**Hand-over note: visit to a façade and stone contractor**

They fit heavy glass and stone inside unfinished buildings, where no crane reaches and carrying by hand injures people. They need a ride-on vacuum panel lifter cart: one person picks up a panel, drives it to the opening and sets it. With their sister firms we expect 60 a year.

**Handling**
- Panels up to 400 kg, and as small as 0.85 x 1.2 m.
- 400 kg with the panel 1.2 m ahead of the front wheels' axle; 300 kg at 1.5 m.
- Lift panels lying flat on trestles 0.4 m high. Hold a 300 kg panel upright with its centre 2.8 m up.
- Face the panel left or right, and turn it without end in its own plane, even when gripped 80 mm off centre.
- Creep to the frame at 15 mm/s or less.

**Getting there**
- A 120 kg rider, at least 3.5 km/h laden, ramps of 5%.
- Empty, it passes 1.2 m openings and goes into a hoist 3.7 m long that takes 1,500 kg.
- No exhaust and no trailing cable. Rain and cement dust are normal.
- It recharges overnight, within 10 hours, at 230 V. They use ordinary C13 appliance cords, so it must take one.

**Safety**
- EN 13155 for building sites: two separate vacuum circuits, each able to hold twice the panel alone.
- If the power fails, the panel stays held and people are warned for at least four minutes.

**Our side**
We are a steel fabricator. Sixty a year does not justify press tools or casting dies; one simple mould is the most we can carry. Welding hours are short, so long hand fitting is out.

---

## What 400 kg out in front asks for

Everything turns about the front axle. 400 kg at 1.4 m, a little past the brief, pulls forward with 560 kg m. The cart must stay under 3.7 m and 1,500 kg, so the counterweight has to be compact and far back.

| Choice | Taken | Rejected, and why |
|---|---|---|
| Balance | Ten 25 mm ballast plates at the tail: 328 kg, 1.55 m behind the front axle, 509 kg m | Longer chassis: moving the other 970 kg back for the same moment takes 0.52 m, which makes 3.8 m |
| Reach | Luffing boom with one telescope | Upright mast: it still needs a 1.5 m arm in front |
| Wheels | Two fixed in front, one driven and steered behind | Four wheels: needs a swinging axle on rough floors |
| Grip | Four 390 mm cups | Eight cups of equal area, 272 mm at the lip: twice the holders and hoses |
| Tilt | Rod pinned straight to the clevis, 120° | Curved link for 180°: travel the job does not use |

## Boom and telescope

A 100 x 110 x 8 tube slides in a 130 x 140 x 6 tube on seven bronze pads and a roller, with 620 mm of stroke. The cup lips stand 1,120 mm ahead of the front axle retracted and 1,740 mm fully out. There the tubes still overlap by 580 mm, with 500 mm from tail pads to roller.

With 400 kg at 280 mm of extension, the lips are 1,460 mm ahead of the roller: 5.7 kN m on 87 cm³ gives 66 MPa in S355, before the head's own weight.

The lift cylinder stands nearly upright, 412 mm ahead of the luff pin. Pressures and strokes give the moment about that pin. At 14 kN m the siren sounds and every move that lengthens the load's lever is cut; retracting stays free. The luff goes above 5° only with both side legs spread.

## Does each axis have the force?

| Axis | Needs | Has |
|---|---|---|
| Luff, level | 14 kN m at the guard | 63 mm bore at 128 bar, 39.9 kN x 0.412 m = 16.4 kN m |
| Luff, 40° up | 400 kg x 1.83 m = 7.2 kN m, plus boom | 39.9 kN x 0.315 m = 12.6 kN m |
| Telescope | about 610 kg up 40° = 3.8 kN, plus pad friction | 15.7 kN pushing, 10 kN pulling |
| Tilt | 400 kg x 0.484 m = 1.9 kN m, plus head | 26.7 kN x 0.107 m = 2.9 kN m at the least lever |
| Rotation | 400 kg x 0.08 m = 314 N m | 400 N m, self-locking worm |
| Steering, standing | about 140 N m (800 kg, friction 0.6, 30 mm patch radius; estimate) | 200 N m through 4:1 gears |
| Travel, 5% ramp | 1,820 kg x 9.81 x (0.05 + 0.03) = 1.4 kN | 0.9 kN lasting, 2.3 kN for short spells |

The rotator's crossed roller bearing takes 2.8 kN m; the panel, 330 mm ahead of its mounting face, gives 1.3 kN m. The head swings ±90° by hand and is pinned every 45°.

Steering is by tiller. The motor only adds to the rider's torque, so a dead motor leaves about 300 N at the handlebar.

## Holding the panel on half the vacuum

The whole area inside a cup's lip, 384 mm across, is pumped: 8.1 kN at the alarm level of 0.7 bar. At friction 0.5, four cups hold an upright 400 kg panel 4.1 times. One circuit of two opposite cups gives 2 x 8.1 kN x 0.5 = 8.1 kN, 2.1 times the 400 kg. The standard asks for twice. Gripped 80 mm off centre, one of the two cups, 1,512 mm apart, carries 55%: 4.05 kN / 2.17 kN = 1.9 times. So a pull test on glass and stone must show a friction of 0.54 before release, or the cups grow or the rated load falls.

This sets the cups' width: 378 mm at the lip is the least for 400 kg on centre, and 350 mm cups would hold it only 1.7 times, good for 330 kg. Rail holes at 85 mm pitch keep neighbours 410 mm apart at the innermost holes; at 90 mm pitch they would stand 380 mm apart and meet. The price is a wider mould and about 4 kg more on the head.

Rails slide 240 mm along the crossbar and holders 255 mm along the rails, so the cups close up to 1,110 x 800 mm. A fixed spindle in a turning drum carries both circuits through the rotator.

## Materials and processes at sixty a year

| Pieces | Material | Process | What it asks of the shape |
|---|---|---|---|
| Chassis, mast, boom, jib, clevis, legs | S355 | laser-cut plate and sawn tube, MIG welded | flat parts; bores of mast boss, swivel tube and leg sectors finished after welding |
| Covers, lids, guard | DC01, 2 to 3 mm | laser and bend | straight folds only |
| Tiller, platform, ballast | S235; platform hitch and arm tops S355 | laser, sawing, bending | plates and square tube |
| Pivot pins | 42CrMo4, chromed | turning | one pattern: head, cap, end screw |
| Steering gears | C45 | hobbing, induction hardening | soft hub for the cross pin |
| Crossbar, rails | S355, zinc plated | sawn tube, drilled | index holes at even pitch |
| Cup plates, union drum | aluminium 6061-T6 | turning | round |
| Union spindle | stainless 303 | turning | grooves for O-rings |
| Cup seals | EPDM | moulded onto the cup plate | the one mould we allow |
| Slide pads | phosphor bronze | cut and drilled | shims set the play |

Bought: hub drive, hydraulics, rotator, pumps, valves, controllers, batteries, wheels, bearings and index plungers.

## Power, leads and hoses

Two 12 V 105 Ah batteries in series feed everything. Vacuum and alarm run on their own fused rail with a standby battery, so they outlast a stop or a blown main fuse. Siren and beacons are on unless held off, and the suction valves are open unless driven. The logic board sits in an IP65 box, and a shaft seal closes the kingpin's bearings from below.

The drive's three leads hang in a bight below the deck that takes up ±90° of steering. Motor cables run under the boom; those for tilt and rotation cross to the jib with the vacuum hoses, in one energy chain on the left. Two oil hoses hang in a loop between the keels.

## Building and servicing it

1. Weld and coat the frames, then press in the bushes.
2. Build the fork with its bearings on the press, add the drive wheel, and bolt the unit under the deck; then fit the steering motor and front wheels.
3. Fit the lift cylinder, pumps, tanks and electrical racks.
4. Add mast, tiller, ballast and legs.
5. Slide the booms together, pin them on, then add wrist, rotator and cup frame.
6. Hang the platform, fit the lids and batteries, then the side covers.

Each battery is lifted over the sill and comes out behind one side cover. A worn cup unscrews and gets a new lip in the same mould.

## Against the brief

Every open test below holds up the release, these three first: the cups' pull on glass and stone, the telescope's creep, and the leg roots under load with the cart leaning.

| Target | Verdict |
|---|---|
| 400 kg at 1.2 m, 300 kg at 1.5 m | Met by calculation: 1.40 m and 1.74 m on the load chart. 400 kg at 1.40 m comes close to the 14 kN m guard, so the chart is to be confirmed by test |
| Tipping | To be tested; estimated at 520 kg at 1.70 m, where the relief valve opens at 480 kg |
| Panel of 0.85 x 1.2 m | Met, 0.80 x 1.11 m |
| Trestles 0.4 m high | Met; lips come down to 285 mm with the boom retracted |
| Upright panel's centre at 2.8 m | Met, 3.12 m, legs spread |
| Left, right, endless turning, 80 mm off centre | Met down to 80° of downward tilt, see below; 102 mm off centre at 400 kg |
| 15 mm/s creep | Up and down met by calculation: 0.2°/s at 2.84 m = 10 mm/s. Forward, the telescope's full 25 mm/s is too fast, so the first step of its key has the motor driver run at a third: 25 / 3 = 8 mm/s, to be tested with and without load |
| Rider of 120 kg | Platform designed for 1,200 N; to be tested |
| 3.5 km/h | Met by rating, 4.2 km/h; laden on the level, 1,820 kg x 9.81 x 0.03 = 0.5 kN of the lasting 0.9 kN |
| 5% ramp | Open. Short spells only: the motor's maker must state how long it gives 1.4 kN, or a stronger one goes in. Grip of the rear wheel to be tested; at 260 kg, its least load, it needs a friction of 0.56, so the boom must be drawn in |
| 1.2 m opening | Met, 1.02 m over the rails, with crossbar upright, holders slid in and legs folded |
| 3.7 m long | Met, 3.31 m retracted |
| 1,500 kg | Met; the pieces add up to about 1,300 kg, 1,420 kg with the rider |
| One circuit holds twice | Open: 8.1 kN / 3.9 kN = 2.1 times at 400 kg on centre, but 1.9 times 80 mm off it; the pull test must show a friction of 0.54, or the cups grow or the rated load falls |
| Four minutes without power | To be tested; estimated at five, but 1.2 Ah at up to 8 A must first be checked on the battery's discharge curve, or a larger one fitted |
| Charging in 10 hours by C13 cord | C14 inlet fitted; 105 Ah at 14 A is 7.5 h before losses, the final stage to be tested; past 10 h it needs a larger charger |
| No exhaust, no trailing cable | Met |
| Rain and dust | To be tested; the side covers' vents face the electrical racks, so they need baffles, or the units proven sealing |
| Short welding hours, no long hand fitting | Not shown; welding, shimming and weld dressing are to be timed on the first cart |

The legs' wheels stand 15 mm clear, so the cart leans by about 1° before one lands, and the leg roots need a load test in that state before release. Pressed to the floor, they would take load off the rear wheel, which alone drives and brakes.

Still open: below 80° of downward tilt the rails must stand upright, or their knobs would meet the jib. The controller's lock against this needs a test, and the buyer has yet to say whether the limit suits them.

design.py (build123d, millimetres) builds the pieces and their assembly, and ends with product, the parts list, where each made piece names the folder of its shop programs. Its other words: bodies: what moves as one, the first standing still; joins: how the copies of a body hold; joints: a tree, each at 0 in the pose drawn; stops: copies that meet at the end of a range; loops: pins that close a linkage; couples: gears, screws, belts and cables; rolls: how it runs on the floor; springs: their two ends; cables: drawn only; order: each copy with the way it comes from, and how far; show: about six seconds of the product at work; along: threaded on before the wire is fixed; carries: the load of its use; yearly: how many are made in a year; spec: the ratings, loads, sizes and flows of such a product; drives: what moves each axis; tools: tool points with their payload. Part 1 of 6:

FILE: design.py
"""Ride-on vacuum glazing robot, 400 kg: three-wheeled cart, luffing telescopic boom, tilting, swinging and turning head with four cups.

X is forward, Z up; the origin lies on the floor under the steered rear wheel. Where a piece comes in pairs, copy 1 is on the right (-Y).
"""

import math
from collections import namedtuple

from build123d import *


# ---------------------------------------------------------------- axes
WHEELBASE = 1180
REAR_R, FRONT_R = 145, 175
PIVOT_X, PIVOT_Z = 85, 1218  # luff axis
BOOM_V = 192  # boom axis above the luff axis
EXTENSION, STROKE = 580, 620  # telescope: as drawn, and in all
TILT_X, TILT_Z = 1840 + EXTENSION, 1514  # tilt axis; the swing axis crosses it
HEAD_V = 149  # rotation axis above the tilt axis
LUFF_RANGE, TILT_RANGE = (-25, 40), (-100, 20)  # the tilt rod is pinned straight to the clevis, and loses its lever beyond these
CUP_Y, CUP_Z = 600, 460

# ---------------------------------------------------------------- body
HALF_W, DECK_Z, SKIN, SKIN_R = 317, 675, 2, 2
TAIL_X, NOSE_X, SLOPE_X, SLOPE = -246, 1280, 997, 27
BEVEL, BEVEL_ANGLE = 75, 36  # the facet along the deck, the nose and its corners
LID_HALF, LID_SEAM = 260, 339
BELLY_Z, FLOOR_T, SILL_T, SILL_Z = 113, 10, 12, 218
FLOOR_Z = BELLY_Z + FLOOR_T
TUB_X0, TUB_X1, ARCH_Z = 313, 985, 375
VENT_X, VENT_Z, VENT_PITCH, VENT_SIZE = -152, 405, (66, 34), (44, 10)
WALL_T, MID_X, FRONT_X, FRAME_TOP = 12, 318, 963, 663  # bulkheads
REAR_WALL_T, REAR_DECK_Z, REAR_DECK_T = 20, 335, 15
BAY_Z = REAR_DECK_Z + REAR_DECK_T
BEAM_Y, BEAM_T, BEAM_Z = 70, 15, 400
SEAT_X0, SEAT_X1, SEAT_HALF, SEAT_Z, SEAT_T = 120, 420, 125, 540, 20
MAST_BOLTS = [(x, y) for x in (150, 260, 385) for y in (-104, 104)]
MAST_WAY = (238, 636)  # cables enter the mast here, under the lids
MAST_WAY_D, DRIVE_WAY_D, BOX_WAY_D, VALVE_WAY_D = 60, 44, 34, 32
CLAMP_H, CLAMP_SCREW, CLAMP_PITCH, CLAMP_V, CLAMP_US = 19, 36, 14, -95, (250, 700)  # cable clamps in the mast and under the boom; screws in the tube stay beside the tail pads' track
KNOB_XS, KNOB_Y = (-165, 395, 935), 155
COVER_SCREWS = [(TAIL_X + REAR_WALL_T / 2, (380, 560)), (MID_X + WALL_T / 2, (260, 560)), (FRONT_X + WALL_T / 2, (320, 560))]
NOSE_SCREW_Z, HEADLAMP_Y, HEADLAMP_Z, HEADLAMP_LEAD = 388, 170, 455, 20
RATING_PLATE, RATING_AT, RATING_T = (150, 80), (638, 304), 1
RATING_SCREWS = [(x, z) for x in (-68, 68) for z in (-33, 33)]
LASHING_AT = (1014, 269)  # a bolt in each axle plate keeps the thread for a lashing eye clean
SENSOR_X, SENSOR_WAY, DRIVE_WAY = -106, (-106, 62), (190, 0)
DECK_HOSES = [(410, -75), (440, -100)]
BALLAST_T, BALLAST_N, BALLAST_HALF, BALLAST_ZS, BALLAST_BOLTS = 25, 10, 294, (357, 662), (428, 592)
BALLAST_PIN_D = 30  # the plates hang on two pins in the rear wall, and the bolts only keep them on
AXLE_HALF, AXLE_D, AXLE_WALL = 292, 60, 5
WHEEL_BOLT_R, HUB_FACE, STUB_END = 57.5, 69, 92
HUB_BEARINGS = (12, 76.5)

# ---------------------------------------------------------------- platform and legs
ARM_Y, ARM_Z, ARM, STEP_Z = 215, 305, 50, 155
ARM_XS = (-267, -440, -590, -977)  # nose, the two cranks, tail
ARM_WALL = 5  # hitch tubes and arm tops are cut from one section; the wall at each arm's nose is the platform's stop
ARM_BOLTS, HINGE_X, PLATFORM_LIFT = (-192, -135), -337, 12  # the platform swings up by 12 degrees: 160 mm at the castors, a change of grade of 16%
HITCH_XS, TONGUE_T, TONGUE_X, BUSH_L = (-261, -100), 25, -207, 11.7  # the tongue has 0.8 of play a side between the bushes, as its plate is rolled up to 1.3 over size
CASTOR_X, CASTOR_Y, CASTOR_TRAIL, CASTOR_DROP = -942, 205, 25, 58  # the step rests on its stops with the castors just clear; at a ramp they land and lift it
LEG_X, LEG_Y, LEG_Z, LEG_TUBE = 865, 377, 165, 50
LEG_ROOT, LEG_KNEE, LEG_REACH, LEG_SLOPE, LEG_INDEX_R = 84, 144, 738, 5.5, 58
LEG_RAKE = 3  # the pin leans forward, so the wheel rises as the leg folds back: 15 clear when spread, 55 when folded
LEG_SCREWS = [(x, z) for x in (-52, 52) for z in (-36, 40)]
SECTOR_ZS, TENON, TENON_L, TENON_PLAY = (-24.5, 9.5), (-60, 25), 6, 0.2  # each sector's tenon ends half way through the bracket, and is welded in that pocket from behind
LEG_TAIL, LEG_SENSOR_Z, LEG_SENSOR_GAP, LEG_SENSOR_L = 41, 34, 2.5, 50  # a sensor sees the upper cheek's tail while the leg is spread
FORK_SHIM = 1  # a welded fork is this much wider on each side than what it takes; shims of 0.5 to 1.5 are picked to fill the gaps after coating
LEG_WHEEL_Z, LEG_HUB_W, LEG_FORK_T, LEG_FORK_TOP = 65, 45, 8, 134
LEG_FORK_GAP = LEG_HUB_W + 2 * FORK_SHIM

# ---------------------------------------------------------------- steering
DRIVE_HALF, FORK_T, FORK_Z, FORK_TOP_T, DRIVE_BOLT_R = 62, 12, 300, 20, 58
FORK_Y = DRIVE_HALF + FORK_SHIM
DRIVE_LEADS, DRIVE_CLAMP_AT, DRIVE_CLAMP_RISE, DRIVE_CLAMP_H = (10, 6, 10), (75, 102), 35, 24  # a clamp on the left cheek, from the wheel's axis, leads the drive's cables up and keeps them off the tyre
KINGPIN_SPIGOT_D, KINGPIN_COLLAR_D, KINGPIN_BEVEL = 50, 60, 12
KINGPIN_SEAT_D = 40.02  # m5
STEER_HEAD_Z, STEER_HEAD_H, STEER_BOLT_R = 323, 92, 63
LOWER_TAPER_Z, UPPER_TAPER_Z = 333, 393  # two taper roller bearings 30208
TAPER_BORE = 40  # bore
TAPER_OD = 80  # outside diameter
TAPER_T = 19.75  # width in all, back to back
TAPER_B = 18  # width of the inner ring
TAPER_CW = 16  # width of the outer ring
TAPER_RI = 1.5  # inner ring: corner radius at the back, smallest
TAPER_RO = 1.5  # outer ring: corner radius at the back, smallest
TAPER_ROLLER = 9.4  # roller diameter, middle
TAPER_N = 17  # rollers
TAPER_ANGLE = 13.856  # outer raceway from the axis
TAPER_LEAN = 11.992  # roller axis from the shaft's axis
TAPER_APEX = -131.026  # height where the cones meet
TAPER_S = 144.387  # from there to the roller's middle
MODULE, GEAR_TEETH, PINION_TEETH, BACKLASH = 2.5, 80, 20, 0.15
GEAR_HRC, GEAR_CASE, GEAR_BORE_STOCK, GEAR_HUB_ROOT = 52, 1, 0.25, 0.5
PINION_X = -MODULE * (GEAR_TEETH + PINION_TEETH) / 2
GEAR_Z, GEAR_W, GEAR_H, GEAR_PIN_Z = 430, 25, 46, 466
Gear = namedtuple("Gear", "teeth width hub_d hub_h bore_d pin_d pin_z")
STEERING_GEAR, STEERING_PINION = Gear(GEAR_TEETH, GEAR_W, 60, GEAR_H, 35, 10, GEAR_PIN_Z - GEAR_Z), Gear(PINION_TEETH, GEAR_W + 3, 36, GEAR_H + 2, 20, 6, GEAR_PIN_Z - GEAR_Z + 3)
SHELF_Z, SHELF_T, MOTOR_BOLTS = 482, 10, [(x, y) for x in (-40, 40) for y in (-40, 40)]
SHELF_POSTS = [(0, -100), (0, 100)]
MOTOR_PILOT_D, SHELF_BUSH_D = 60, 39
MOTOR_LEAD_Y, MOTOR_LEAD_Z = -54, 610  # where the screened lead enters the motor's filter box
STEER_LOCK, STEER_STOP_R, STEER_STOP_HEAD = 90, 92, 18  # a screw head on the fork meets one under the deck at each lock
STEER_STOP_ANGLE = 180 - STEER_LOCK - 2 * math.degrees(math.asin(STEER_STOP_HEAD / 2 / STEER_STOP_R))
TORQUE_SENSOR_Z, SENSOR_H, SENSOR_GAP = 590, 90, 4
HOOD_XS, HOOD_HALF = (-178, 106), 116
KINGPIN_TOP, TILLER_HUB_Z, TILLER_BOLTS = 788, 716, (735, 768)
TILLER_BOLT_HOLE = 10.5  # ISO 273 fine, for M10
TILLER_GAP, TILLER_T, TILLER_WEB_Z, ELBOW = 50, 5, 794, (-255, 907)
GRIP_X, GRIP_Z, GRIP_LEAN, GRIP_SCREWS = -312, 1221, 34, (-32, -72)
GRIP_STUB_HALF, BUFFER_AT = TILLER_GAP / 2 - FORK_SHIM, 218
Web = namedtuple("Web", "run rise turn")
OUTER_WEB, INNER_WEB, TILLER_WEB_T, TILLER_WEB_R = Web(192, 365, 86), Web(148, 270, 79), 3, 4

# ---------------------------------------------------------------- mast; U and V lie across and along it, from the luff axis
MAST_LEAN, MAST_U0, MAST_U1, MAST_GAP, MAST_T, WEB_T = 14, -90, 110, 100, 12, 8
MAST_FOOT_Z = SEAT_Z + 2 * SEAT_T
MAST_HALF = MAST_GAP / 2 + MAST_T
BOX_X, BOX_W, BOX_TOP, BOX_DEPTH, BOX_FRONT, BOX_CHAMFER = 168, 212, 1112, 132, 210, 45  # box and pendant stand a little forward, 25 clear of the tiller at full lock
BOX_TURNS, KEY_X = (72, 55, 53), 45
BOX_SCREWS = [(x, z) for x in (110, 200) for z in (965, 1035)]
BOX_WAY = (155, 1000)
PANEL_SCREWS = [(x, y) for x in (-90, 90) for y in (-78, 78)]
METER_X, METER_YS, METER_SIZE, BUTTON_X, BUTTON_YS = -20, (34, -34), (106, 62), 60, (30, -30)
BEACON_VS, ISOLATOR_V, VALVE_WAY_V, MAST_SLOT_V, MAST_CLIP = (-195, -305), -285, -190, -460, (204, 763)
PENDANT_X, PENDANT_Y, PENDANT_Z, PENDANT_H, PENDANT_HALF, HANDLE_X = 176, 205, 965, 190, 72, 100
PENDANT_D, CRADLE_H, HOOK_W, HOOK_T, HOOK_REACH, HOOK_DROP = 90, 172, 60, 6, 26, 20  # the pendant hangs in its cradle by a hook

# ---------------------------------------------------------------- boom; U and V lie along it and upward, from the luff axis
OUTER_W, OUTER_H, OUTER_WALL, OUTER_U0, OUTER_U1 = 130, 140, 6, -144, 1075  # bought with its inside seam scarfed
INNER_W, INNER_H, INNER_WALL, INNER_L = 100, 110, 8, 1445
PLATE_T = 15
HEEL_Y = OUTER_W / 2 + PLATE_T
BOOM_TOP = BOOM_V + OUTER_H / 2
LIFT_U, LIFT_V, LIFT_BASE_Z = 412, 49, 345
LIFT_X = PIVOT_X + LIFT_U
OIL_YS, LIFT_PORT, PACK_PORT_X, OIL_NIPPLE, OIL_LOOP_Z = (-15, 15), (60, 58), -55, 15, 215  # both hoses hang in a loop between the keels; the cylinder's ports lie above and ahead of its pin
RAM_U, RAM_V = 365, 342  # rear pin of the telescope actuator
COLLAR_U, COLLAR_W, ROLLER_D, ROLLER_L = 1035, 80, 70, 90
ROLLER_V = BOOM_V - INNER_H / 2 - ROLLER_D / 2
PAD_T, PAD_SCREW, TAIL_PAD_X, TAIL_PAD_SCREW = 8, 35, 40, 16
MOUTH_PAD, TAIL_PAD, SHIM_T = (60, 92, 5), (64, 56, 5), 0.8  # shims are picked to leave 0.2 of play in the tubes as rolled
TRAY_SCREWS, GUIDE_SCREWS = [(65, 145), (395, 145)], [(375, 250), (1010, 250)]
BOOM_CLIP = (414, 193)
BLOCK_U, BLOCK_L, HOSE_PITCH, MANIFOLD_SCREWS = 890, 88, 28, [(80, -18), (80, 18)]
VALVE_U, VALVE_SCREWS, GUARD_SCREWS = -38, [(x, y) for x in (-68, 110) for y in (-42, 42)], (-20, 20)
FILTER_U, FILTER_Y, GUARD_H = 210, 36, 127
BLOWER_U, BLOWER_SCREW = 285, 36  # between the heel plates
CHAIN_W, CHAIN_H, CHAIN_PITCH, CHAIN_Y, CHAIN_V = 62, 25, 35, 117, 216  # the telescope's energy chain, and the middle of its upper run
CHAIN_BEND_U, CHAIN_END_U, LOWER_LINKS, UPPER_LINKS, CHAIN_SCREW = 335, 680, 7, 26, 12
TOW_U, TOW_T, REST_US = -715, 6, (900, 980)  # the chain's moving end, from the tilt axis; the ledge that the upper run slides on

# ---------------------------------------------------------------- jib and head; U and V from the tilt axis
JIB_T, NOSE_PLATE_T = 12, 3
JIB_Y = INNER_W / 2 + JIB_T
NOSE_Y = JIB_Y + NOSE_PLATE_T
INNER_NOSE_U, JIB_BLOCK = -435, (-561, -66)
ROD_U, ROD_V = -631, PIVOT_Z + RAM_V - TILT_Z  # telescope rod's pin
TILTER_U, CRANK_U, CRANK_V = -856, -139, 183  # the tilt actuator's two pins
JIB_TIES = [(-439, 23), (-490, -224)]
RIB_Y, CLEVIS_U, CLEVIS_R, CLEVIS_V0 = 32.5, -109, 82, 65
SWIVEL_H, SWIVEL_T, SWIVEL_R, SWIVEL_BORE, INDEX_R = 134, 12, 80, 39, 58
CLEVIS_GAP = 2 * (HEAD_V - CLEVIS_V0 - PLATE_T)
FACE_U, FACE_T = 110, 20  # the plate that carries the rotator
SLEW_U = FACE_U + FACE_T
SLEW_BOLTS = [(y, z) for y in (-55, 55) for z in (-30, 30)]
SLEW_L, DRUM_L, HUB_T, DRUM_D, DRUM_BOLT_R = 85, 57, 12, 170, 60
DRUM_U = SLEW_U + SLEW_L
SLEW_BORE, SLEW_RING_D, DRUM_LIP = 82, 150, 3  # the rotator's two pilots: its bore centres the spindle, its ring the drum
WORM_Y, WORM_U, WORM_TOP = 104, 38, 175
SPINDLE_D, SPINDLE_L, SPINDLE_SCREW_R, PASSAGE_R = 50, 130, 32, 11  # rotary union
RING_ZS, AIR_ZS, AIR_R = (91, 107, 123), (99, 115), 20
PORT_ANGLE = 38  # the drum's ports point at the cups
RAIL, SLEEVE, SLEEVE_WALL, SLEEVE_L = 60, 70, 4, 150  # precision tubes EN 10305-5 with the inside seam scarfed: 1 of play a side, 0.25 at the least
GIBS, GIB_L, GIB_PLAY = [(x, y) for x in (-52, 52) for y in (-17, 17)], 25, 0.05  # four locked set screws draw each sleeve's front wall onto the crossbar, so that it slides without shake
SLEEVE_SHIFT = (SLEEVE - RAIL) / 2 - SLEEVE_WALL - GIB_PLAY
RAIL_U = DRUM_U + DRUM_L + HUB_T + RAIL / 2
CROSSBAR_HALF, CROSSBAR_PITCH, RAIL_END, RAIL_PITCH, SETTINGS = 700, 80, 510, 85, 4  # at the innermost holes the cups stand 20 clear of each other
END_STOP = 12  # a cross screw this far from each open end keeps sleeves and holders on
HOLDER_L, HOLDER_H, NUT_PLATE_T = 120, 50, 10
CUP_GAP, CUP_POCKET, CUP_PORT_R, CUP_D, CUP_PLATE_D, CUP_PLATE_H, CUP_H = 10, 15, 85, 390, 300, 40, 52
CUP_RIM_D, CUP_RIM_T, CUP_SKIN = 356, 8, 2  # the plate runs on inside the rubber, as far as the lip
CUP_RIBS, CUP_RIB_W, CUP_RIB_Z = range(20, 177, 26), 8, 46  # the glass rests on rings, 18 apart
CUP_GROOVES, CUP_GROOVE_W, CUP_MOUTH_D = 6, 5, 16  # they lead the vacuum from the port through the rings, out to the lip
STEM_FLATS, STEM_PLAY = 22, 0.8  # a hexagon stem keeps each cup from turning; it rocks by 4 degrees, so the cup lies flat before it slides, and the guide bears shear only
Plunger = namedtuple("Plunger", "pin thread flats travel reach")
PLUNGER, SWING_PLUNGER = Plunger(10, 16, 19, 12, 14), Plunger(20, 30, 36, 16, 15)  # the larger locks the head's swing and both legs
INDEX_PLAY = 0.5
CAP_T, CAP_D = 6, {20: 35, 25: 50, 30: 50, 35: 50, 40: 75}  # heads and caps, by the pin's diameter
KEEPERS = {20: (50, 18), 25: (55, 20), 30: (60, 23), 35: (60, 24), 40: (75, 28)}  # a pin that is a pivot has a screw through its head: the head's diameter, the screw's radius
MANDREL_PLAY = 0.2  # pairs of plates are bored singly, this much over the pin, and welded on a mandrel through both
END_PLAY = 0.7
FIXTURE_D = 8.5  # holes that screw a large plate down for boring

# ---------------------------------------------------------------- under the covers
BATTERY_X, BATTERY_Y, BATTERY = 525, 197, (330, 173, 220)
BATTERY_BOLT, BATTERY_PLAY, BATTERY_RIM = 178, 1, 12
PUMP_X, PUMP_Y, PUMP_SCREWS = 840, 195, [(-30, -50), (30, 50)]
PACK_X, PACK_SCREWS = 830, [(x, y * (BEAM_Y + BEAM_T / 2)) for x in (-100, 100) for y in (-1, 1)]
TANK_Y, TANK_Z, TANK_D, TANK_L, TANK_SCREW, TANK_PORT = 212, 575, 114.3, 300, 72, 25
TANK_SWITCH = 32
RACK_X, RACK_Y, RACK_HALF, RACK_H, RACK_T, RACK_SCREWS = 45, 140, 245, 276, 4, (-220, 0, 220)
Unit = namedtuple("Unit", "side x z w h depth poles")  # an electrical unit on the right (-1) or left (1) rack, or on the right front bulkhead (0)
UNITS = {
    "traction": Unit(-1, -135, 205, 180, 120, 65, 6), "steering": Unit(-1, -180, 90, 120, 80, 45, 4),
    "contactor": Unit(-1, 82, 90, 80, 70, 70, 3), "fuse": Unit(-1, 180, 90, 108, 44, 36, 4), "branch fuses": Unit(-1, -38, 90, 150, 60, 40, 7), "board box": Unit(-1, 133, 208, 220, 130, 48, 0),
    "charger": Unit(1, 133, 200, 220, 130, 75, 3), "converter": Unit(1, 120, 85, 110, 60, 35, 2), "standby": Unit(1, -5, 88, 120, 86, 70, 3),
    **{f"driver {k + 1}": Unit(1, -130, 238 - 75 * k, 110, 60, 35, 4) for k in range(3)},
    "pump": Unit(0, 200, 363, 160, 110, 55, 6),
}
SIREN_Y, SIREN_Z, SIREN_SCREW = 180, 260, 50  # in the open nose, on the right front bulkhead
INLET_X, INLET_Y, INLET_Z, INLET_CUT, INLET_TABS = 215, 313, 440, (27.5, 32), [(-7, 3), (7, 3), (0, 7)]
INLET_SCREWS, EARTH_AT = [(INLET_X + x, 286) for x in (-32, 32)], (290, 286)
BOARD_SIZE, BOARD_T, BOARD_Z, LID_T = (180, 116), 1.6, 12, 4
BOARD_HOLES, LID_SCREWS = [(x, y) for x in (-84, 84) for y in (-52, 52)], [(x, y) for x in (-103, 103) for y in (-35, 0, 35)]
BOARD_POSTS = [(x, y) for x in (-45, 0, 45) for y in (-43, 43)]  # behind the sockets
Plug = namedtuple("Plug", "x y cable")
PLUG_Y = 49
UPPER_PLUGS = {"tiller": (-67, 8), "sensor": (-48, 5), "bus": (-33, 5), "right valves": (-15, 6), "left valves": (3, 6), "pendant": (24, 8), "display": (52, 8), "beacons": (73, 5)}
LOWER_PLUGS = {"contactor": (-73, 5), "drivers": (-57, 5), "standby": (-44, 5), "supply": (-34, 6), "right pump": (-21, 6), "left pump": (-7, 6), "pack": (6, 6), "luff": (21, 5),
               "transducer": (37, 5), "legs": (52, 5), "siren": (64, 5), "headlamps": (74, 5)}
PLUGS = {name: Plug(x, s * PLUG_Y, d) for s, row in ((1, UPPER_PLUGS), (-1, LOWER_PLUGS)) for name, (x, d) in row.items()}

PITCH = {3: 0.5, 4: 0.7, 5: 0.8, 6: 1, 8: 1.25, 10: 1.5, 12: 1.75, 16: 2, 20: 2.5}
X, Y, Z = Vector(1, 0, 0), Vector(0, 1, 0), Vector(0, 0, 1)
BASE = (Align.CENTER, Align.CENTER, Align.MIN)


# ================================================================ sketch and feature helpers
Around = namedtuple("Around", "x y r")  # the outline wraps round this circle
Flange = namedtuple("Flange", "at heading span angle face flanges", defaults=[()])
Blank = namedtuple("Blank", "t r face flanges")


def sin(a):
    return math.sin(math.radians(a))


def cos(a):
    return math.cos(math.radians(a))


def tan(a):
    return math.tan(math.radians(a))


def turned_by(point, a):
    return point[0] * cos(a) - point[1] * sin(a), point[0] * sin(a) + point[1] * cos(a)


def ring_of(r, n, start=0):
    return [turned_by((r, 0), start + 360 * k / n) for k in range(n)]


def outline(*nodes):
    """A face through corners (x, y), rounded corners (x, y, radius) and Around circles."""
    if sum(a[0] * b[1] - a[1] * b[0] for a, b in zip(nodes, nodes[1:] + nodes[:1])) < 0:
        nodes = nodes[::-1]
    wraps = [n.r if isinstance(n, Around) else 0 for n in nodes]
    lines = []
    for k, a in enumerate(nodes):
        j = (k + 1) % len(nodes)
        p, q = Vector(*a[:2]), Vector(*nodes[j][:2])
        way = (q - p).normalized().rotate(Axis.Z, math.degrees(math.asin((wraps[k] - wraps[j]) / (q - p).length)))
        lines.append([p + way.cross(Z) * wraps[k], q + way.cross(Z) * wraps[j], way])
    arcs = {}
    for k, node in enumerate(nodes):
        before, after, corner = lines[k - 1], lines[k], Vector(*node[:2])
        turn = math.degrees(math.atan2(before[2].cross(after[2]).Z, before[2].dot(after[2])))
        if wraps[k]:
            arcs[k] = corner + (before[1] - corner).rotate(Axis.Z, turn % 360 / 2)
        elif len(node) > 2 and node[2]:
            back = node[2] * tan(abs(turn) / 2)
            before[1], after[0] = corner - before[2] * back, corner + after[2] * back
            arcs[k] = corner + (after[2] - before[2]).normalized() * node[2] * (1 / cos(turn / 2) - 1)
    edges = []
    for k, (p, q, _) in enumerate(lines):
        edges += [Edge.make_three_point_arc(lines[k - 1][1], arcs[k], p)] if k in arcs else []
        edges += [Edge.make_line(p, q)] if (q - p).length > 1e-6 else []
    return Face(Wire(edges))


def rect(x0, x1, y0, y1, r=0):
    return outline((x0, y0, r), (x1, y0, r), (x1, y1, r), (x0, y1, r))


def centred(w, h, r=0, at=(0, 0)):
    return rect(at[0] - w / 2, at[0] + w / 2, at[1] - h / 2, at[1] + h / 2, r)


def discs(d, *points):
    return [Face(Wire.make_circle(d / 2, Plane((*p, 0)))) for p in points or [(0, 0)]]


def pierced(face, *openings):
    return face.cut(*openings).faces()[0]


def section(*nodes):
    """Half the section of a turned piece, from (radius, z) or (radius, z, chamfer)."""
    points = []
    for k, node in enumerate(nodes):
        here = Vector(*node[:2])
        ends = (nodes[k - 1], nodes[(k + 1) % len(nodes)]) if len(node) > 2 else ()
        points += [here + (Vector(*n[:2]) - here).normalized() * node[2] for n in ends] or [here]
    return Plane.XZ * outline(*[(p.X, p.Y) for p in points])


def toward(at, way):
    """A place whose Z points along way."""
    way = Vector(way)
    return Plane(Vector(at), x_dir=X if abs(way.X) < 1e-9 else Y if abs(way.Y) < 1e-9 else Z, z_dir=way).location


def holes(d, *points):
    """Through holes along Z."""
    with Locations(*points):
        Cylinder(d / 2, 600, mode=Mode.SUBTRACT)


def bore(d, at, way, depth):
    with Locations(toward(at, way)):
        Cylinder(d / 2, depth, align=BASE, mode=Mode.SUBTRACT)


def drilled(d, at, way, depth):
    """A blind hole that ends in the drill's point."""
    revolve(toward(at, way) * section((0, 0), (d / 2, 0), (d / 2, depth), (0, depth + 0.3 * d)), Axis(at, way), mode=Mode.SUBTRACT)


def pin_hole(d, at, play=MANDREL_PLAY):
    """The hole of a pivot pin in a side plate, and below it the tapped hole for the screw through the pin's head."""
    holes(d + play, at)
    bore(6, (at[0], at[1] - KEEPERS[d][1], 0), Z, 10)


def boss(d, at, way, length):
    with Locations(toward(at, way)):
        Cylinder(d / 2, length, align=BASE)


def block(x0, x1, y0, y1, z0, z1, r=0, mode=Mode.ADD):
    extrude(Plane.XY.offset(z0) * rect(x0, x1, y0, y1, r), z1 - z0, dir=Z, mode=mode)


def cut_out(*faces):
    for face in faces:
        extrude(face, 300, both=True, mode=Mode.SUBTRACT)


def box_tube(w, h, wall, x0, x1, start=0, end=0):
    """Hollow section along X; its ends lean by start and end degrees, forward at the top."""
    extrude(Plane.YZ.offset(x0 - h) * pierced(centred(w, h, 2 * wall), centred(w - 2 * wall, h - 2 * wall, wall)), x1 - x0 + 2 * h, dir=X)
    split(bisect_by=Plane((x0, 0, 0), z_dir=(cos(start), 0, -sin(start))), keep=Keep.TOP)
    split(bisect_by=Plane((x1, 0, 0), z_dir=(cos(end), 0, -sin(end))), keep=Keep.BOTTOM)


def setback(angle, t=SKIN, r=SKIN_R):
    """From a bend's outer corner to where its flat begins."""
    return (r + t) * tan(abs(angle) / 2)


def fold(blank, face=None, flanges=None, place=Location()):
    """Sheet metal: the base face, and each flange on its bend. A flange's Y leads away from the bend; a positive angle folds up."""
    extrude(place * (face or blank.face), blank.t, dir=Plane(place).z_dir)
    for f in blank.flanges if flanges is None else flanges:
        root = place * Pos(*f.at) * Rot(0, 0, f.heading)
        centre = Pos(0, 0, blank.t + blank.r if f.angle > 0 else -blank.r)
        hinge = Plane(root * centre)
        revolve(root * (Plane.XZ * rect(*f.span, 0, blank.t)), Axis(hinge.origin, hinge.x_dir * math.copysign(1, f.angle)), abs(f.angle))
        fold(blank, f.face, f.flanges, root * centre * Rot(f.angle, 0, 0) * centre.inverse())


def side(y):
    """For a plate drawn in X and Z: its thickness runs from y to the right."""
    return Pos(0, y, 0) * Rot(90, 0, 0)


def sides(y, t):
    return [side(-y), side(y + t)]


def across(x):
    """For a plate drawn in Y and Z: its thickness runs forward from x."""
    return Plane.YZ.offset(x).location


def wings(x):
    return [Pos(x + WALL_T, 0, 0) * Rot(0, 0, 180) * across(0), across(x)]


def on_mast(x, z):
    return turned_by((x - PIVOT_X, z - PIVOT_Z), -MAST_LEAN)


def mast_foot_v(u):
    return (MAST_FOOT_Z - PIVOT_Z - u * sin(MAST_LEAN)) / cos(MAST_LEAN)


def lift_length(luff):
    u, v = turned_by((LIFT_U, LIFT_V), luff)
    return math.hypot(u - LIFT_U, PIVOT_Z + v - LIFT_BASE_Z)


def tilter_length(tilt):
    u, v = turned_by((CRANK_U, CRANK_V), tilt)
    return math.hypot(u - TILTER_U, v - CRANK_V)


def ears(unit):
    return [(s * (unit.w / 2 - 6), s * (unit.h / 2 - 8)) for s in (-1, 1)]


def terminal(unit, k):
    return Vector((k - (unit.poles - 1) / 2) * min(26, (unit.w - 42) / (unit.poles - 1)), 12 - unit.h / 2, unit.depth + 8)


# ================================================================ chassis
def make_floor():
    with BuildPart() as p:
        extrude(rect(MID_X, TUB_X1 - 10, SILL_T - HALF_W, HALF_W - SILL_T), FLOOR_T)
        for s in (-1, 1):
            holes(9, *[(BATTERY_X + e * BATTERY_BOLT, s * BATTERY_Y) for e in (-1, 1)])
            holes(6, *[(PUMP_X + x, s * PUMP_Y + y) for x, y in PUMP_SCREWS])
        holes(30, (LIFT_X, 0))  # drain
    return p.part


def cover_rear_x(z):
    """The raked rear edge of the tub."""
    return TUB_X0 - (z - BELLY_Z) * tan(7.5)


def make_sill():
    with BuildPart() as p:
        extrude(outline((TUB_X0, BELLY_Z, 4), (TUB_X1, BELLY_Z, 4), (TUB_X1, SILL_Z), (cover_rear_x(SILL_Z), SILL_Z)), SILL_T)
        holes(12, *[(LEG_X + x, LEG_Z + z) for x, z in LEG_SCREWS])
        holes(8, (LEG_X, LEG_Z + LEG_SENSOR_Z))  # M8 x 1 for the leg's sensor
    return p.part


def make_beam():
    """One of the two keels, from the mast's seat to the towing eye."""
    eye = (1338, 215)
    with BuildPart() as p:
        extrude(outline((MID_X, FLOOR_Z), (1310, FLOOR_Z, 20), Around(*eye, 42), (NOSE_X - SKIN, 262, 8), (NOSE_X - SKIN, BEAM_Z), (580, BEAM_Z, 60), (SEAT_X1 + 20, SEAT_Z, 20),
                        (SEAT_X0, SEAT_Z), (SEAT_X0, BAY_Z), (MID_X, BAY_Z), (MID_X, REAR_DECK_Z), (288, REAR_DECK_Z)), BEAM_T)
        pin_hole(30, (LIFT_X, LIFT_BASE_Z))
        holes(32, eye)
        holes(AXLE_D + 0.4, (WHEELBASE, FRONT_R))
        holes(100, (250, 445), (700, 260), (850, 260))
        holes(FIXTURE_D, (400, 345), (600, 345))
        for x in {x for x, _ in PACK_SCREWS}:
            bore(8, (PACK_X + x, BEAM_Z, BEAM_T / 2), -Y, 20)
        bore(6, (NOSE_X - SKIN, NOSE_SCREW_Z, BEAM_T / 2), -X, 15)
    return p.part


BULKHEAD_EDGE = [(HALF_W - SKIN, DECK_Z - BEVEL - 4), (267, FRAME_TOP)]


def wing(inner, screw_zs):
    """A bulkhead between keel and sill, with tapped holes in its edge for the side cover."""
    extrude(outline((BEAM_Y + BEAM_T, FLOOR_Z), (HALF_W - SILL_T, FLOOR_Z), (HALF_W - SILL_T, SILL_Z), (HALF_W - SKIN, SILL_Z), *BULKHEAD_EDGE, *inner), WALL_T)
    for z in screw_zs:
        bore(6, (HALF_W - SKIN, z, WALL_T / 2), -X, 15)


def make_mid_wing():
    with BuildPart() as p:
        wing([(SEAT_HALF + 3, FRAME_TOP), (SEAT_HALF + 3, SEAT_Z - 12, 6), (BEAM_Y + BEAM_T, SEAT_Z - 12)], COVER_SCREWS[1][1])
        cut_out(rect(110, 280, 372, 480, 20), rect(180, 255, 641, 700, 8))  # cable ways
        holes(8, *[(TANK_Y + s * TANK_SCREW, TANK_Z) for s in (-1, 1)])
    return p.part


def make_front_wing():
    with BuildPart() as p:
        wing([(SEAT_HALF + 3, FRAME_TOP), (SEAT_HALF + 3, BEAM_Z + 40, 30), (BEAM_Y + BEAM_T, BEAM_Z - 10)], COVER_SCREWS[2][1])
        cut_out(rect(165, 265, 420, 580, 25))
        holes(4, *[(UNITS["pump"].x + y, UNITS["pump"].z + z) for y, z in ears(UNITS["pump"])])
        holes(6, *[(SIREN_Y + s * SIREN_SCREW, SIREN_Z) for s in (-1, 1)])
    return p.part


def make_keel_web():
    with BuildPart() as p:
        extrude(rect(-BEAM_Y, BEAM_Y, FLOOR_Z, BAY_Z), WALL_T)
    return p.part


STEER_STOPS = [turned_by((STEER_STOP_R, 0), s * STEER_STOP_ANGLE) for s in (-1, 1)]


def make_rear_deck():
    with BuildPart() as p:
        extrude(rect(TAIL_X + REAR_WALL_T, MID_X, -300, 300), REAR_DECK_T)
        holes(100.4, (0, 0))
        holes(11, *ring_of(STEER_BOLT_R, 4, 45))
        holes(8, *[(RACK_X + x, s * (RACK_Y + 27)) for x in RACK_SCREWS for s in (-1, 1)])
        holes(10, *[(PINION_X + x, y) for x, y in SHELF_POSTS])
        holes(8, *INLET_SCREWS)
        holes(6, EARTH_AT)
        holes(12, *STEER_STOPS)
        holes(DRIVE_WAY_D, DRIVE_WAY)  # the drive wheel's cable
    return p.part


def make_rear_wall():
    with BuildPart() as p:
        right = [(HALF_W - SKIN, REAR_DECK_Z), *BULKHEAD_EDGE]
        extrude(outline(*right, *[(-y, z) for y, z in right[::-1]]), REAR_WALL_T)
        holes(BALLAST_PIN_D + 0.4, *[(0, z) for z in BALLAST_BOLTS])
        cut_out(*[centred(150, 190, 30, (s * 170, 490)) for s in (-1, 1)])
        for s in (-1, 1):
            for z in COVER_SCREWS[0][1]:
                bore(6, (s * (HALF_W - SKIN), z, REAR_WALL_T / 2), -s * X, 15)
    return p.part


def make_mast_seat():
    with BuildPart() as p:
        extrude(rect(SEAT_X0, SEAT_X1, -SEAT_HALF, SEAT_HALF, 10), SEAT_T)
        holes(16, *MAST_BOLTS)
        holes(84, (MAST_WAY[0], 0))  # drain
    return p.part


def lid_tab(back, ahead):
    with BuildPart() as p:
        extrude(rect(-back, ahead, -22, 22, 5), DECK_Z - SKIN - FRAME_TOP)
        holes(8, (0, 0))
    return p.part


def make_lid_tab():
    return lid_tab(KNOB_XS[0] - TAIL_X, 20)


def make_front_tab():
    return lid_tab(20, FRONT_X + WALL_T + 6 - KNOB_XS[2])


def make_motor_shelf():
    """Its two bores, for the motor's pilot and for a bush on the kingpin, set the gears' centre distance."""
    with BuildPart() as p:
        extrude(outline(Around(*SHELF_POSTS[0], 20), Around(-PINION_X, 0, 32), Around(*SHELF_POSTS[1], 20), (-54, 54, 10), (-54, -54, 10)), SHELF_T)
        holes(MOTOR_PILOT_D, (0, 0))
        holes(SHELF_BUSH_D, (-PINION_X, 0))
        holes(8, *MOTOR_BOLTS)
        holes(11, *SHELF_POSTS)
    return p.part


def make_shelf_post():
    return ring(20, 30, SHELF_Z - SKIN - BAY_Z)


def hood_blank():
    """Keeps fingers and cables out of the steering gears; the shelf's bolts clamp it."""
    (x0, x1), half, deep, relief = HOOD_XS, HOOD_HALF, SHELF_Z - BAY_Z - 2 * SKIN - SKIN_R, 3
    roof = pierced(rect(x0, x1, -half, half), *discs(44), *discs(60, (PINION_X, 0)), *discs(11, *[(PINION_X + x, y) for x, y in SHELF_POSTS]),
                   *discs(10, *[(PINION_X + x, y) for x, y in MOTOR_BOLTS]))
    walls = (((0, half), 0, x0, x1), ((0, -half), 180, -x1, -x0), ((x1, 0), -90, -half, half), ((x0, 0), 90, -half, half))
    return Blank(SKIN, SKIN_R, roof, [Flange(at, heading, (a + relief, b - relief), -90, rect(a + relief, b - relief, 0, deep)) for at, heading, a, b in walls])


def make_gear_hood():
    return folded(hood_blank())


def make_socket():
    with BuildPart() as p:
        box_tube(60, 60, 4, TAIL_X, MID_X)
        for x in ARM_BOLTS:
            bore(13, (x, -30, 0), Y, 60)
    return p.part


def make_axle_plate():
    with BuildPart() as p:
        extrude(outline((FRONT_X + WALL_T, FLOOR_Z), (1230, FLOOR_Z, 30), (NOSE_X, 290, 30), (NOSE_X, ARCH_Z - 2, 5), (FRONT_X + WALL_T, ARCH_Z - 2)), WALL_T)
        holes(AXLE_D + 0.4, (WHEELBASE, FRONT_R))
        holes(12, LASHING_AT)
        cut_out(centred(110, 26, 10, (WHEELBASE + 20, 340)))
    return p.part


def make_axle_tube():
    with BuildPart() as p:
        extrude(pierced(*discs(AXLE_D), *discs(AXLE_D - 2 * AXLE_WALL)), AXLE_HALF, both=True)
    return p.part


def make_stub_axle():
    with BuildPart() as p:
        r, seat = AXLE_D / 2 - AXLE_WALL - 0.2, HUB_BEARINGS[0]
        revolve(section((0, -90), (r, -90, 1), (r, 6, 1), (19, 6), (19, seat), (14.995, seat), (14.995, STUB_END, 1), (6, STUB_END), (6, STUB_END - 26), (0, STUB_END - 26)), Axis.Z)  # g6 seats for two 6206: the inner rings stand still, slide on, and are clamped by the cap
    return p.part


def make_hub():
    with BuildPart() as p:
        (a, b), seat = HUB_BEARINGS, 30.99  # N7 seats: the outer rings turn with the wheel
        revolve(section((seat, a - 2, 0.5), (39, a - 2, 1), (39, HUB_FACE - 14), (72.5, HUB_FACE - 14, 1), (72.5, HUB_FACE, 1), (39, HUB_FACE), (39, b + 18, 1), (seat, b + 18, 0.5),
                        (seat, b), (28, b), (28, a + 16), (seat, a + 16)), Axis.Z)
        holes(12, *ring_of(WHEEL_BOLT_R, 4))
    return p.part


def sleeve(inside, outside, length, edge=0.5):
    with BuildPart() as p:
        revolve(section((inside / 2, 0, edge), (outside / 2, 0, edge), (outside / 2, length, edge), (inside / 2, length, edge)), Axis.Z)
    return p.part


def make_hub_spacer():
    return sleeve(30.5, 38, HUB_BEARINGS[1] - HUB_BEARINGS[0] - 16)


def make_hub_cap():
    with BuildPart() as p:
        revolve(section((6.5, 0), (19, 0), (19, 1), (23, 1), (23, CAP_T, 1), (6.5, CAP_T)), Axis.Z)
    return p.part


def make_ballast_pin():
    with BuildPart() as p:
        r, root, end = BALLAST_PIN_D / 2, -REAR_WALL_T - 8, BALLAST_N * BALLAST_T - 2
        revolve(section((0, root), (r, root, 1), (r, end, 2), (10, end), (10, end - 44), (0, end - 44)), Axis.Z)  # M20
    return p.part


def make_ballast_plate():
    with BuildPart() as p:
        z0, z1 = BALLAST_ZS
        right = [(BALLAST_HALF, z0, 6), (BALLAST_HALF, z1 - 68, 10), (BALLAST_HALF - 56, z1, 10)]
        extrude(outline(*right, *[(-y, z, r) for y, z, r in right[::-1]]), BALLAST_T)
        holes(BALLAST_PIN_D + 1, *[(0, z) for z in BALLAST_BOLTS])
        cut_out(*[centred(116, 30, 12, (s * 127, z1 - 48)) for s in (-1, 1)])  # hand holes
    return p.part


# ================================================================ covers
SLOPE_DROP = (NOSE_X - SLOPE_X) * tan(SLOPE)


def side_cover_blank(hand):
    inset = BEVEL + setback(BEVEL_ANGLE)
    wide = BEVEL / cos(BEVEL_ANGLE) - setback(BEVEL_ANGLE)
    knee = (SLOPE_X - inset * tan(SLOPE / 2), DECK_Z - inset)
    brow = (NOSE_X - inset, DECK_Z - SLOPE_DROP - inset * tan((90 - SLOPE) / 2))
    notch_z, gap = REAR_DECK_Z + 3, 2.5
    face = outline((TAIL_X - 1, notch_z, 3), (cover_rear_x(notch_z), notch_z, 5), (cover_rear_x(SILL_Z), SILL_Z + 1), (TUB_X1, SILL_Z + 1), (TUB_X1, 288, 10), (1070, ARCH_Z, 10),
                   (brow[0], ARCH_Z), brow, knee, (TAIL_X - 1, knee[1]))
    vents = [centred(*VENT_SIZE, 4, (VENT_X + i * VENT_PITCH[0], VENT_Z + k * VENT_PITCH[1])) for i in range(5) for k in range(6)]
    inlet = [centred(38, 44, 4, (INLET_X, INLET_Z))] * (hand > 0)  # for the charging cord
    pilots = discs(2.3, *[(RATING_AT[0] + x, RATING_AT[1] + z) for x, z in RATING_SCREWS]) * (hand < 0)
    face = pierced(face, *vents, *inlet, *pilots, *discs(2 * gap, knee, brow), *discs(7, *[(x, z) for x, zs in COVER_SCREWS for z in zs]))

    def facet(at, heading, length, start, end):
        """A facet, mitred where the edge turns by start or end degrees."""
        x0, x1 = gap * bool(start), length - gap * bool(end)
        flare = [wide * cos(BEVEL_ANGLE) * tan(a / 2) for a in (start, end)]
        return Flange(at, heading, (x0, x1), hand * BEVEL_ANGLE, outline((x0, 0), (x1, 0), (x1 + flare[1], wide), (x0 - flare[0], wide)))

    return Blank(SKIN, SKIN_R, face, [facet((TAIL_X - 1, knee[1]), 0, knee[0] - TAIL_X + 1, 0, SLOPE), facet(knee, -SLOPE, math.dist(knee, brow), SLOPE, 90 - SLOPE), facet(brow, -90, brow[1] - ARCH_Z, 90 - SLOPE, 0)])


def folded(blank):
    with BuildPart() as p:
        fold(blank)
    return p.part


def make_right_cover():
    return folded(side_cover_blank(-1))


def make_left_cover():
    return folded(side_cover_blank(1))


def make_rating_plate():
    with BuildPart() as p:
        extrude(centred(*RATING_PLATE, 4), RATING_T)
        holes(3.3, *RATING_SCREWS)
    return p.part


def front_lid_blank():
    span, brow_z = (-LID_HALF, LID_HALF), DECK_Z - SLOPE_DROP - setback(90 - SLOPE)
    x1, slope = SLOPE_X - setback(SLOPE), (NOSE_X - SLOPE_X) / cos(SLOPE) - setback(SLOPE) - setback(90 - SLOPE)
    deck = pierced(rect(LID_SEAM + 1, x1, *span), rect(LID_SEAM - 30, 648, -50, 50, 20), *discs(9, *[(x, s * KNOB_Y) for x in KNOB_XS[1:] for s in (-1, 1)]), *discs(16, *DECK_HOSES))
    lamps = [hole for d, z in ((9, HEADLAMP_Z), (12, HEADLAMP_Z + HEADLAMP_LEAD)) for hole in discs(d, *[(s * HEADLAMP_Y, brow_z - z) for s in (-1, 1)])]
    front = pierced(rect(*span, 0, brow_z - ARCH_Z), *lamps, *discs(7, *[(s * (BEAM_Y + BEAM_T / 2), brow_z - NOSE_SCREW_Z) for s in (-1, 1)]))
    return Blank(SKIN, SKIN_R, deck, [Flange((x1, 0), -90, span, -SLOPE, rect(*span, 0, slope), [Flange((0, slope), 0, span, SLOPE - 90, front)])])


def make_front_lid():
    return folded(front_lid_blank())


def make_rear_lid():
    with BuildPart() as p:
        extrude(rect(TAIL_X - 1, LID_SEAM - 1, -LID_HALF, LID_HALF, 2), SKIN)
        cut_out(rect(-26, 200, -26, 26, 25), rect(122, LID_SEAM + 20, -MAST_HALF - 4, MAST_HALF + 4, 5))  # it slides on past kingpin and mast
        holes(16, SENSOR_WAY)
        holes(9, (SENSOR_X, 0), *[(KNOB_XS[0], s * KNOB_Y) for s in (-1, 1)])
    return p.part


# ================================================================ platform
CRANK = 45


def make_hitch_tube():
    with BuildPart() as p:
        box_tube(ARM, ARM, ARM_WALL, *HITCH_XS)
        for x in ARM_BOLTS:
            bore(13, (x, -ARM / 2, 0), Y, ARM)
        bore(16, (TONGUE_X - 18, 0, -ARM / 2), Z, ARM)  # plug welds for the tongue
    return p.part


def make_hitch_tongue():
    """Drawn about the platform's hinge. The arm's nose bears on its underside at rest, and on its top when fully lifted."""
    with BuildPart() as p:
        half, nose, end = ARM / 2 - ARM_WALL, ARM_XS[0] - HINGE_X, TONGUE_X - HINGE_X
        land = [turned_by((x, half), -PLATFORM_LIFT) for x in (nose - 15, nose + 4)]
        extrude(outline(Around(0, 0, half - 1), (nose - 15, -half), (end, -half, 3), (end, half, 3), (nose + 28, half), (*land[1], 8), land[0]), TONGUE_T)
        holes(12.2, (0, 0))
    return p.part


def make_arm_top():
    with BuildPart() as p:
        box_tube(ARM, ARM, ARM_WALL, ARM_XS[1], ARM_XS[0], -CRANK / 2, 0)
        bore(20, (HINGE_X, -ARM / 2, 0), Y, ARM)
    return p.part


def make_arm_bush():
    return ring(13, 20, BUSH_L)  # one in each wall of the arm; the tongue lies between them


def make_arm_slope():
    with BuildPart() as p:
        box_tube(ARM, ARM, 3, 0, (ARM_Z - STEP_Z) / sin(CRANK), CRANK / 2, CRANK / 2)
    return p.part


def make_arm_foot():
    with BuildPart() as p:
        box_tube(ARM, ARM, 3, ARM_XS[3], ARM_XS[2], 0, -CRANK / 2)
    return p.part


def make_platform_rung():
    with BuildPart() as p:
        box_tube(ARM, ARM, 3, ARM / 2 - ARM_Y, ARM_Y - ARM / 2)
    return p.part


def make_tread():
    with BuildPart() as p:
        extrude(rect(ARM_XS[3], ARM_XS[2] - 16, 8 - ARM_Y - ARM / 2, ARM_Y + ARM / 2 - 8, 5), 3)
    return p.part


def make_platform_end():
    with BuildPart() as p:
        extrude(centred(2 * ARM_Y + ARM, ARM, 6), 3)
    return p.part


def make_castor_pad():
    with BuildPart() as p:
        extrude(centred(70, 70, 6), 12)
        holes(12, (0, 0))
    return p.part


# ================================================================ stabilizers; drawn about the leg's pin, the leg along +X
LEG_BRACKET_X = HALF_W + WALL_T - LEG_Y


def make_leg_bracket():
    """The welds in its two slots are dressed flush with the back, so the face under the screws stays flat."""
    with BuildPart() as p:
        extrude(centred(156, 104, 8), WALL_T)
        holes(13.5, *LEG_SCREWS)
        holes(9, (0, LEG_SENSOR_Z))
        cut_out(*[Rot(0, 0, -LEG_RAKE) * rect(TENON[0] - TENON_PLAY, TENON[1] + TENON_PLAY, z - TENON_PLAY, z + PLATE_T + TENON_PLAY) for z in SECTOR_ZS])
    return p.part

def make_leg_sector():
    """Its straight flanks stop the leg at both ends of the fold. Both sectors of a bracket are drilled and reamed for the pin in one stroke, after welding."""
    with BuildPart() as p:
        root, r = LEG_BRACKET_X, LEG_ROOT - 0.6
        tenon = [(root, TENON[1]), (root - TENON_L, TENON[1]), (root - TENON_L, TENON[0]), (root, TENON[0])]
        extrude(outline((root, 35), *tenon, (root, -70), (root + 12, -r), Around(0, 0, r), (r, 35, 4)), PLATE_T)
        holes(20, (0, 0))
        holes(SWING_PLUNGER.pin + INDEX_PLAY, (LEG_INDEX_R, 0), (0, -LEG_INDEX_R))
    return p.part


def make_leg_cheek():
    with BuildPart() as p:
        belly = Around(LEG_INDEX_R, 0, 32)
        extrude(outline(Around(29 - LEG_TAIL, 0, 29), belly, (LEG_KNEE - 6, -19, 5), (LEG_KNEE - 6, 19, 5), belly), PLATE_T)
        holes(20, (0, 0))
        holes(SWING_PLUNGER.thread, (LEG_INDEX_R, 0))  # M30 x 1.5 for the plunger
    return p.part


def make_leg_root():
    with BuildPart() as p:
        box_tube(LEG_TUBE, LEG_TUBE, 4, LEG_ROOT, LEG_KNEE, 0, LEG_SLOPE / 2)
    return p.part


def make_leg_tube():
    with BuildPart() as p:
        box_tube(LEG_TUBE, LEG_TUBE, 4, 0, (LEG_REACH - LEG_KNEE) / cos(LEG_SLOPE), -LEG_SLOPE / 2, -LEG_SLOPE)
    return p.part


def make_leg_fork_cheek():
    with BuildPart() as p:
        top = LEG_FORK_TOP - LEG_WHEEL_Z
        extrude(outline((-37, top), Around(0, 0, 37), (37, top)), LEG_FORK_T)
        holes(12.5, (0, 0))
    return p.part


def make_leg_fork_top():
    with BuildPart() as p:
        extrude(centred(LEG_FORK_GAP + 2 * LEG_FORK_T, 74, 2), LEG_FORK_T)
    return p.part


# ================================================================ steering
def make_fork_cheek():
    with BuildPart() as p:
        extrude(outline((-100, FORK_Z - REAR_R), Around(0, 0, 110), (100, FORK_Z - REAR_R)), FORK_T)
        holes(13.5, *ring_of(DRIVE_BOLT_R, 3, 60))
        holes(30, (0, 0))
        for at in ring_of(CLAMP_SCREW, 2, DRIVE_CLAMP_RISE + 90):
            bore(6, Vector(DRIVE_CLAMP_AT) + Vector(at), Z, 9)  # M6 for the cable clamp; on the right cheek they face inward
    return p.part


def make_drive_shim():
    with BuildPart() as p:
        extrude(discs(2 * DRIVE_BOLT_R + 40)[0], FORK_SHIM)
        holes(13.5, *ring_of(DRIVE_BOLT_R, 3, 60))
        holes(36, (0, 0))
    return p.part


def make_fork_crown():
    with BuildPart() as p:
        extrude(centred(210, 2 * (FORK_Y + FORK_T) + 12, 12), FORK_TOP_T)
        holes(KINGPIN_SPIGOT_D + 0.4, (0, 0))
        holes(12, (-STEER_STOP_R, 0))
    return p.part


NUT_Z = UPPER_TAPER_Z + TAPER_T


CROWN_TOP, KINGPIN_SEAT_TOP = FORK_Z + FORK_TOP_T, NUT_Z - 4


def kingpin(stock=0):
    """Its collar stands on the crown and bears the wheel's load; the only weld fills the bevel, from below. The seal's track and the seats are ground after welding."""
    with BuildPart() as p:
        spigot, collar, seat = KINGPIN_SPIGOT_D / 2, KINGPIN_COLLAR_D / 2 + stock, KINGPIN_SEAT_D / 2 + stock
        revolve(section((0, FORK_Z), (spigot, FORK_Z, KINGPIN_BEVEL), (spigot, CROWN_TOP), (collar, CROWN_TOP), (collar, LOWER_TAPER_Z, 1 + stock), (seat, LOWER_TAPER_Z), (seat, KINGPIN_SEAT_TOP),
                        (20, KINGPIN_SEAT_TOP + 1), (20, GEAR_Z - 4, 1), (17.48, GEAR_Z - 4), (17.48, KINGPIN_TOP, 1), (0, KINGPIN_TOP)), Axis.Z)  # M40 x 1.5 above the upper bearing
        bore(10, (0, -20, GEAR_PIN_Z), Y, 40)
        for z in TILLER_BOLTS:
            bore(TILLER_BOLT_HOLE, (0, -20, z), Y, 40)
    return p.part


def make_kingpin():
    return kingpin()


def make_steering_head():
    with BuildPart() as p:
        low, high, flange = LOWER_TAPER_Z + TAPER_T - STEER_HEAD_Z, UPPER_TAPER_Z - STEER_HEAD_Z, REAR_DECK_Z - STEER_HEAD_Z
        seat = TAPER_OD / 2 - 0.02  # P7 seats for two 30208
        revolve(section((seat, 0, 1), (75, 0, 1), (75, flange, 1), (50, flange), (50, STEER_HEAD_H, 1), (seat, STEER_HEAD_H, 1), (seat, high), (35, high), (35, low), (seat, low)), Axis.Z)
        for x, y in ring_of(STEER_BOLT_R, 4, 45):
            bore(10, (x, y, 0), Z, flange)
    return p.part


def involute_wheel(teeth):
    """Spur teeth of 20 degrees; a tooth points along +X."""
    pitch = MODULE * teeth / 2
    base, root, tip = pitch * cos(20), pitch - 1.25 * MODULE, pitch + MODULE
    unwound = lambda r: math.degrees(math.sqrt(max((r / base) ** 2 - 1, 0)) - math.acos(min(base / r, 1)))
    half = lambda r: 90 / teeth - math.degrees(BACKLASH / 2 / pitch) + unwound(pitch) - unwound(r)
    radii = [root + (tip - root) * k / 6 for k in range(7)]
    edges = []
    for k in range(teeth):
        a = 360 * k / teeth
        rise, fall = ([Vector(*turned_by((r, 0), a + s * half(r))) for r in radii] for s in (-1, 1))
        edges += [Edge.make_spline(rise), Edge.make_three_point_arc(rise[-1], turned_by((tip, 0), a), fall[-1]), Edge.make_spline(fall[::-1]),
                  Edge.make_three_point_arc(fall[0], turned_by((root, 0), a + 180 / teeth), turned_by((root, 0), a + 360 / teeth - half(root)))]
    return Face(Wire(edges))


def spur_gear(teeth, width, hub_d, hub_h, bore_d, pin_d, pin_z, blank=False):
    """The teeth are induction hardened and the bore is ground after; the hub stays soft round its pin."""
    stock = GEAR_BORE_STOCK if blank else 0
    with BuildPart() as p:
        extrude(discs(MODULE * (teeth + 2))[0] if blank else involute_wheel(teeth), width, dir=Z)
        boss(hub_d, (0, 0, width), Z, hub_h - width)
        fillet(p.edges().filter_by(GeomType.CIRCLE).filter_by(lambda e: abs(e.radius - hub_d / 2) < 0.01).sort_by(Axis.Z)[0], GEAR_HUB_ROOT)
        holes(bore_d - 2 * stock, (0, 0))
        chamfer(p.edges().filter_by(GeomType.CIRCLE).filter_by(lambda e: abs(e.radius + stock - bore_d / 2) < 0.01), 0.5 + stock)
        bore(pin_d, (0, -hub_d / 2, pin_z), Y, hub_d)
    return p.part


def make_steering_gear():
    return spur_gear(*STEERING_GEAR)


def make_steering_pinion():
    return spur_gear(*STEERING_PINION)


def on_grip(x, z):
    u, v = turned_by((x, z), GRIP_LEAN)
    return GRIP_X + u, GRIP_Z + v
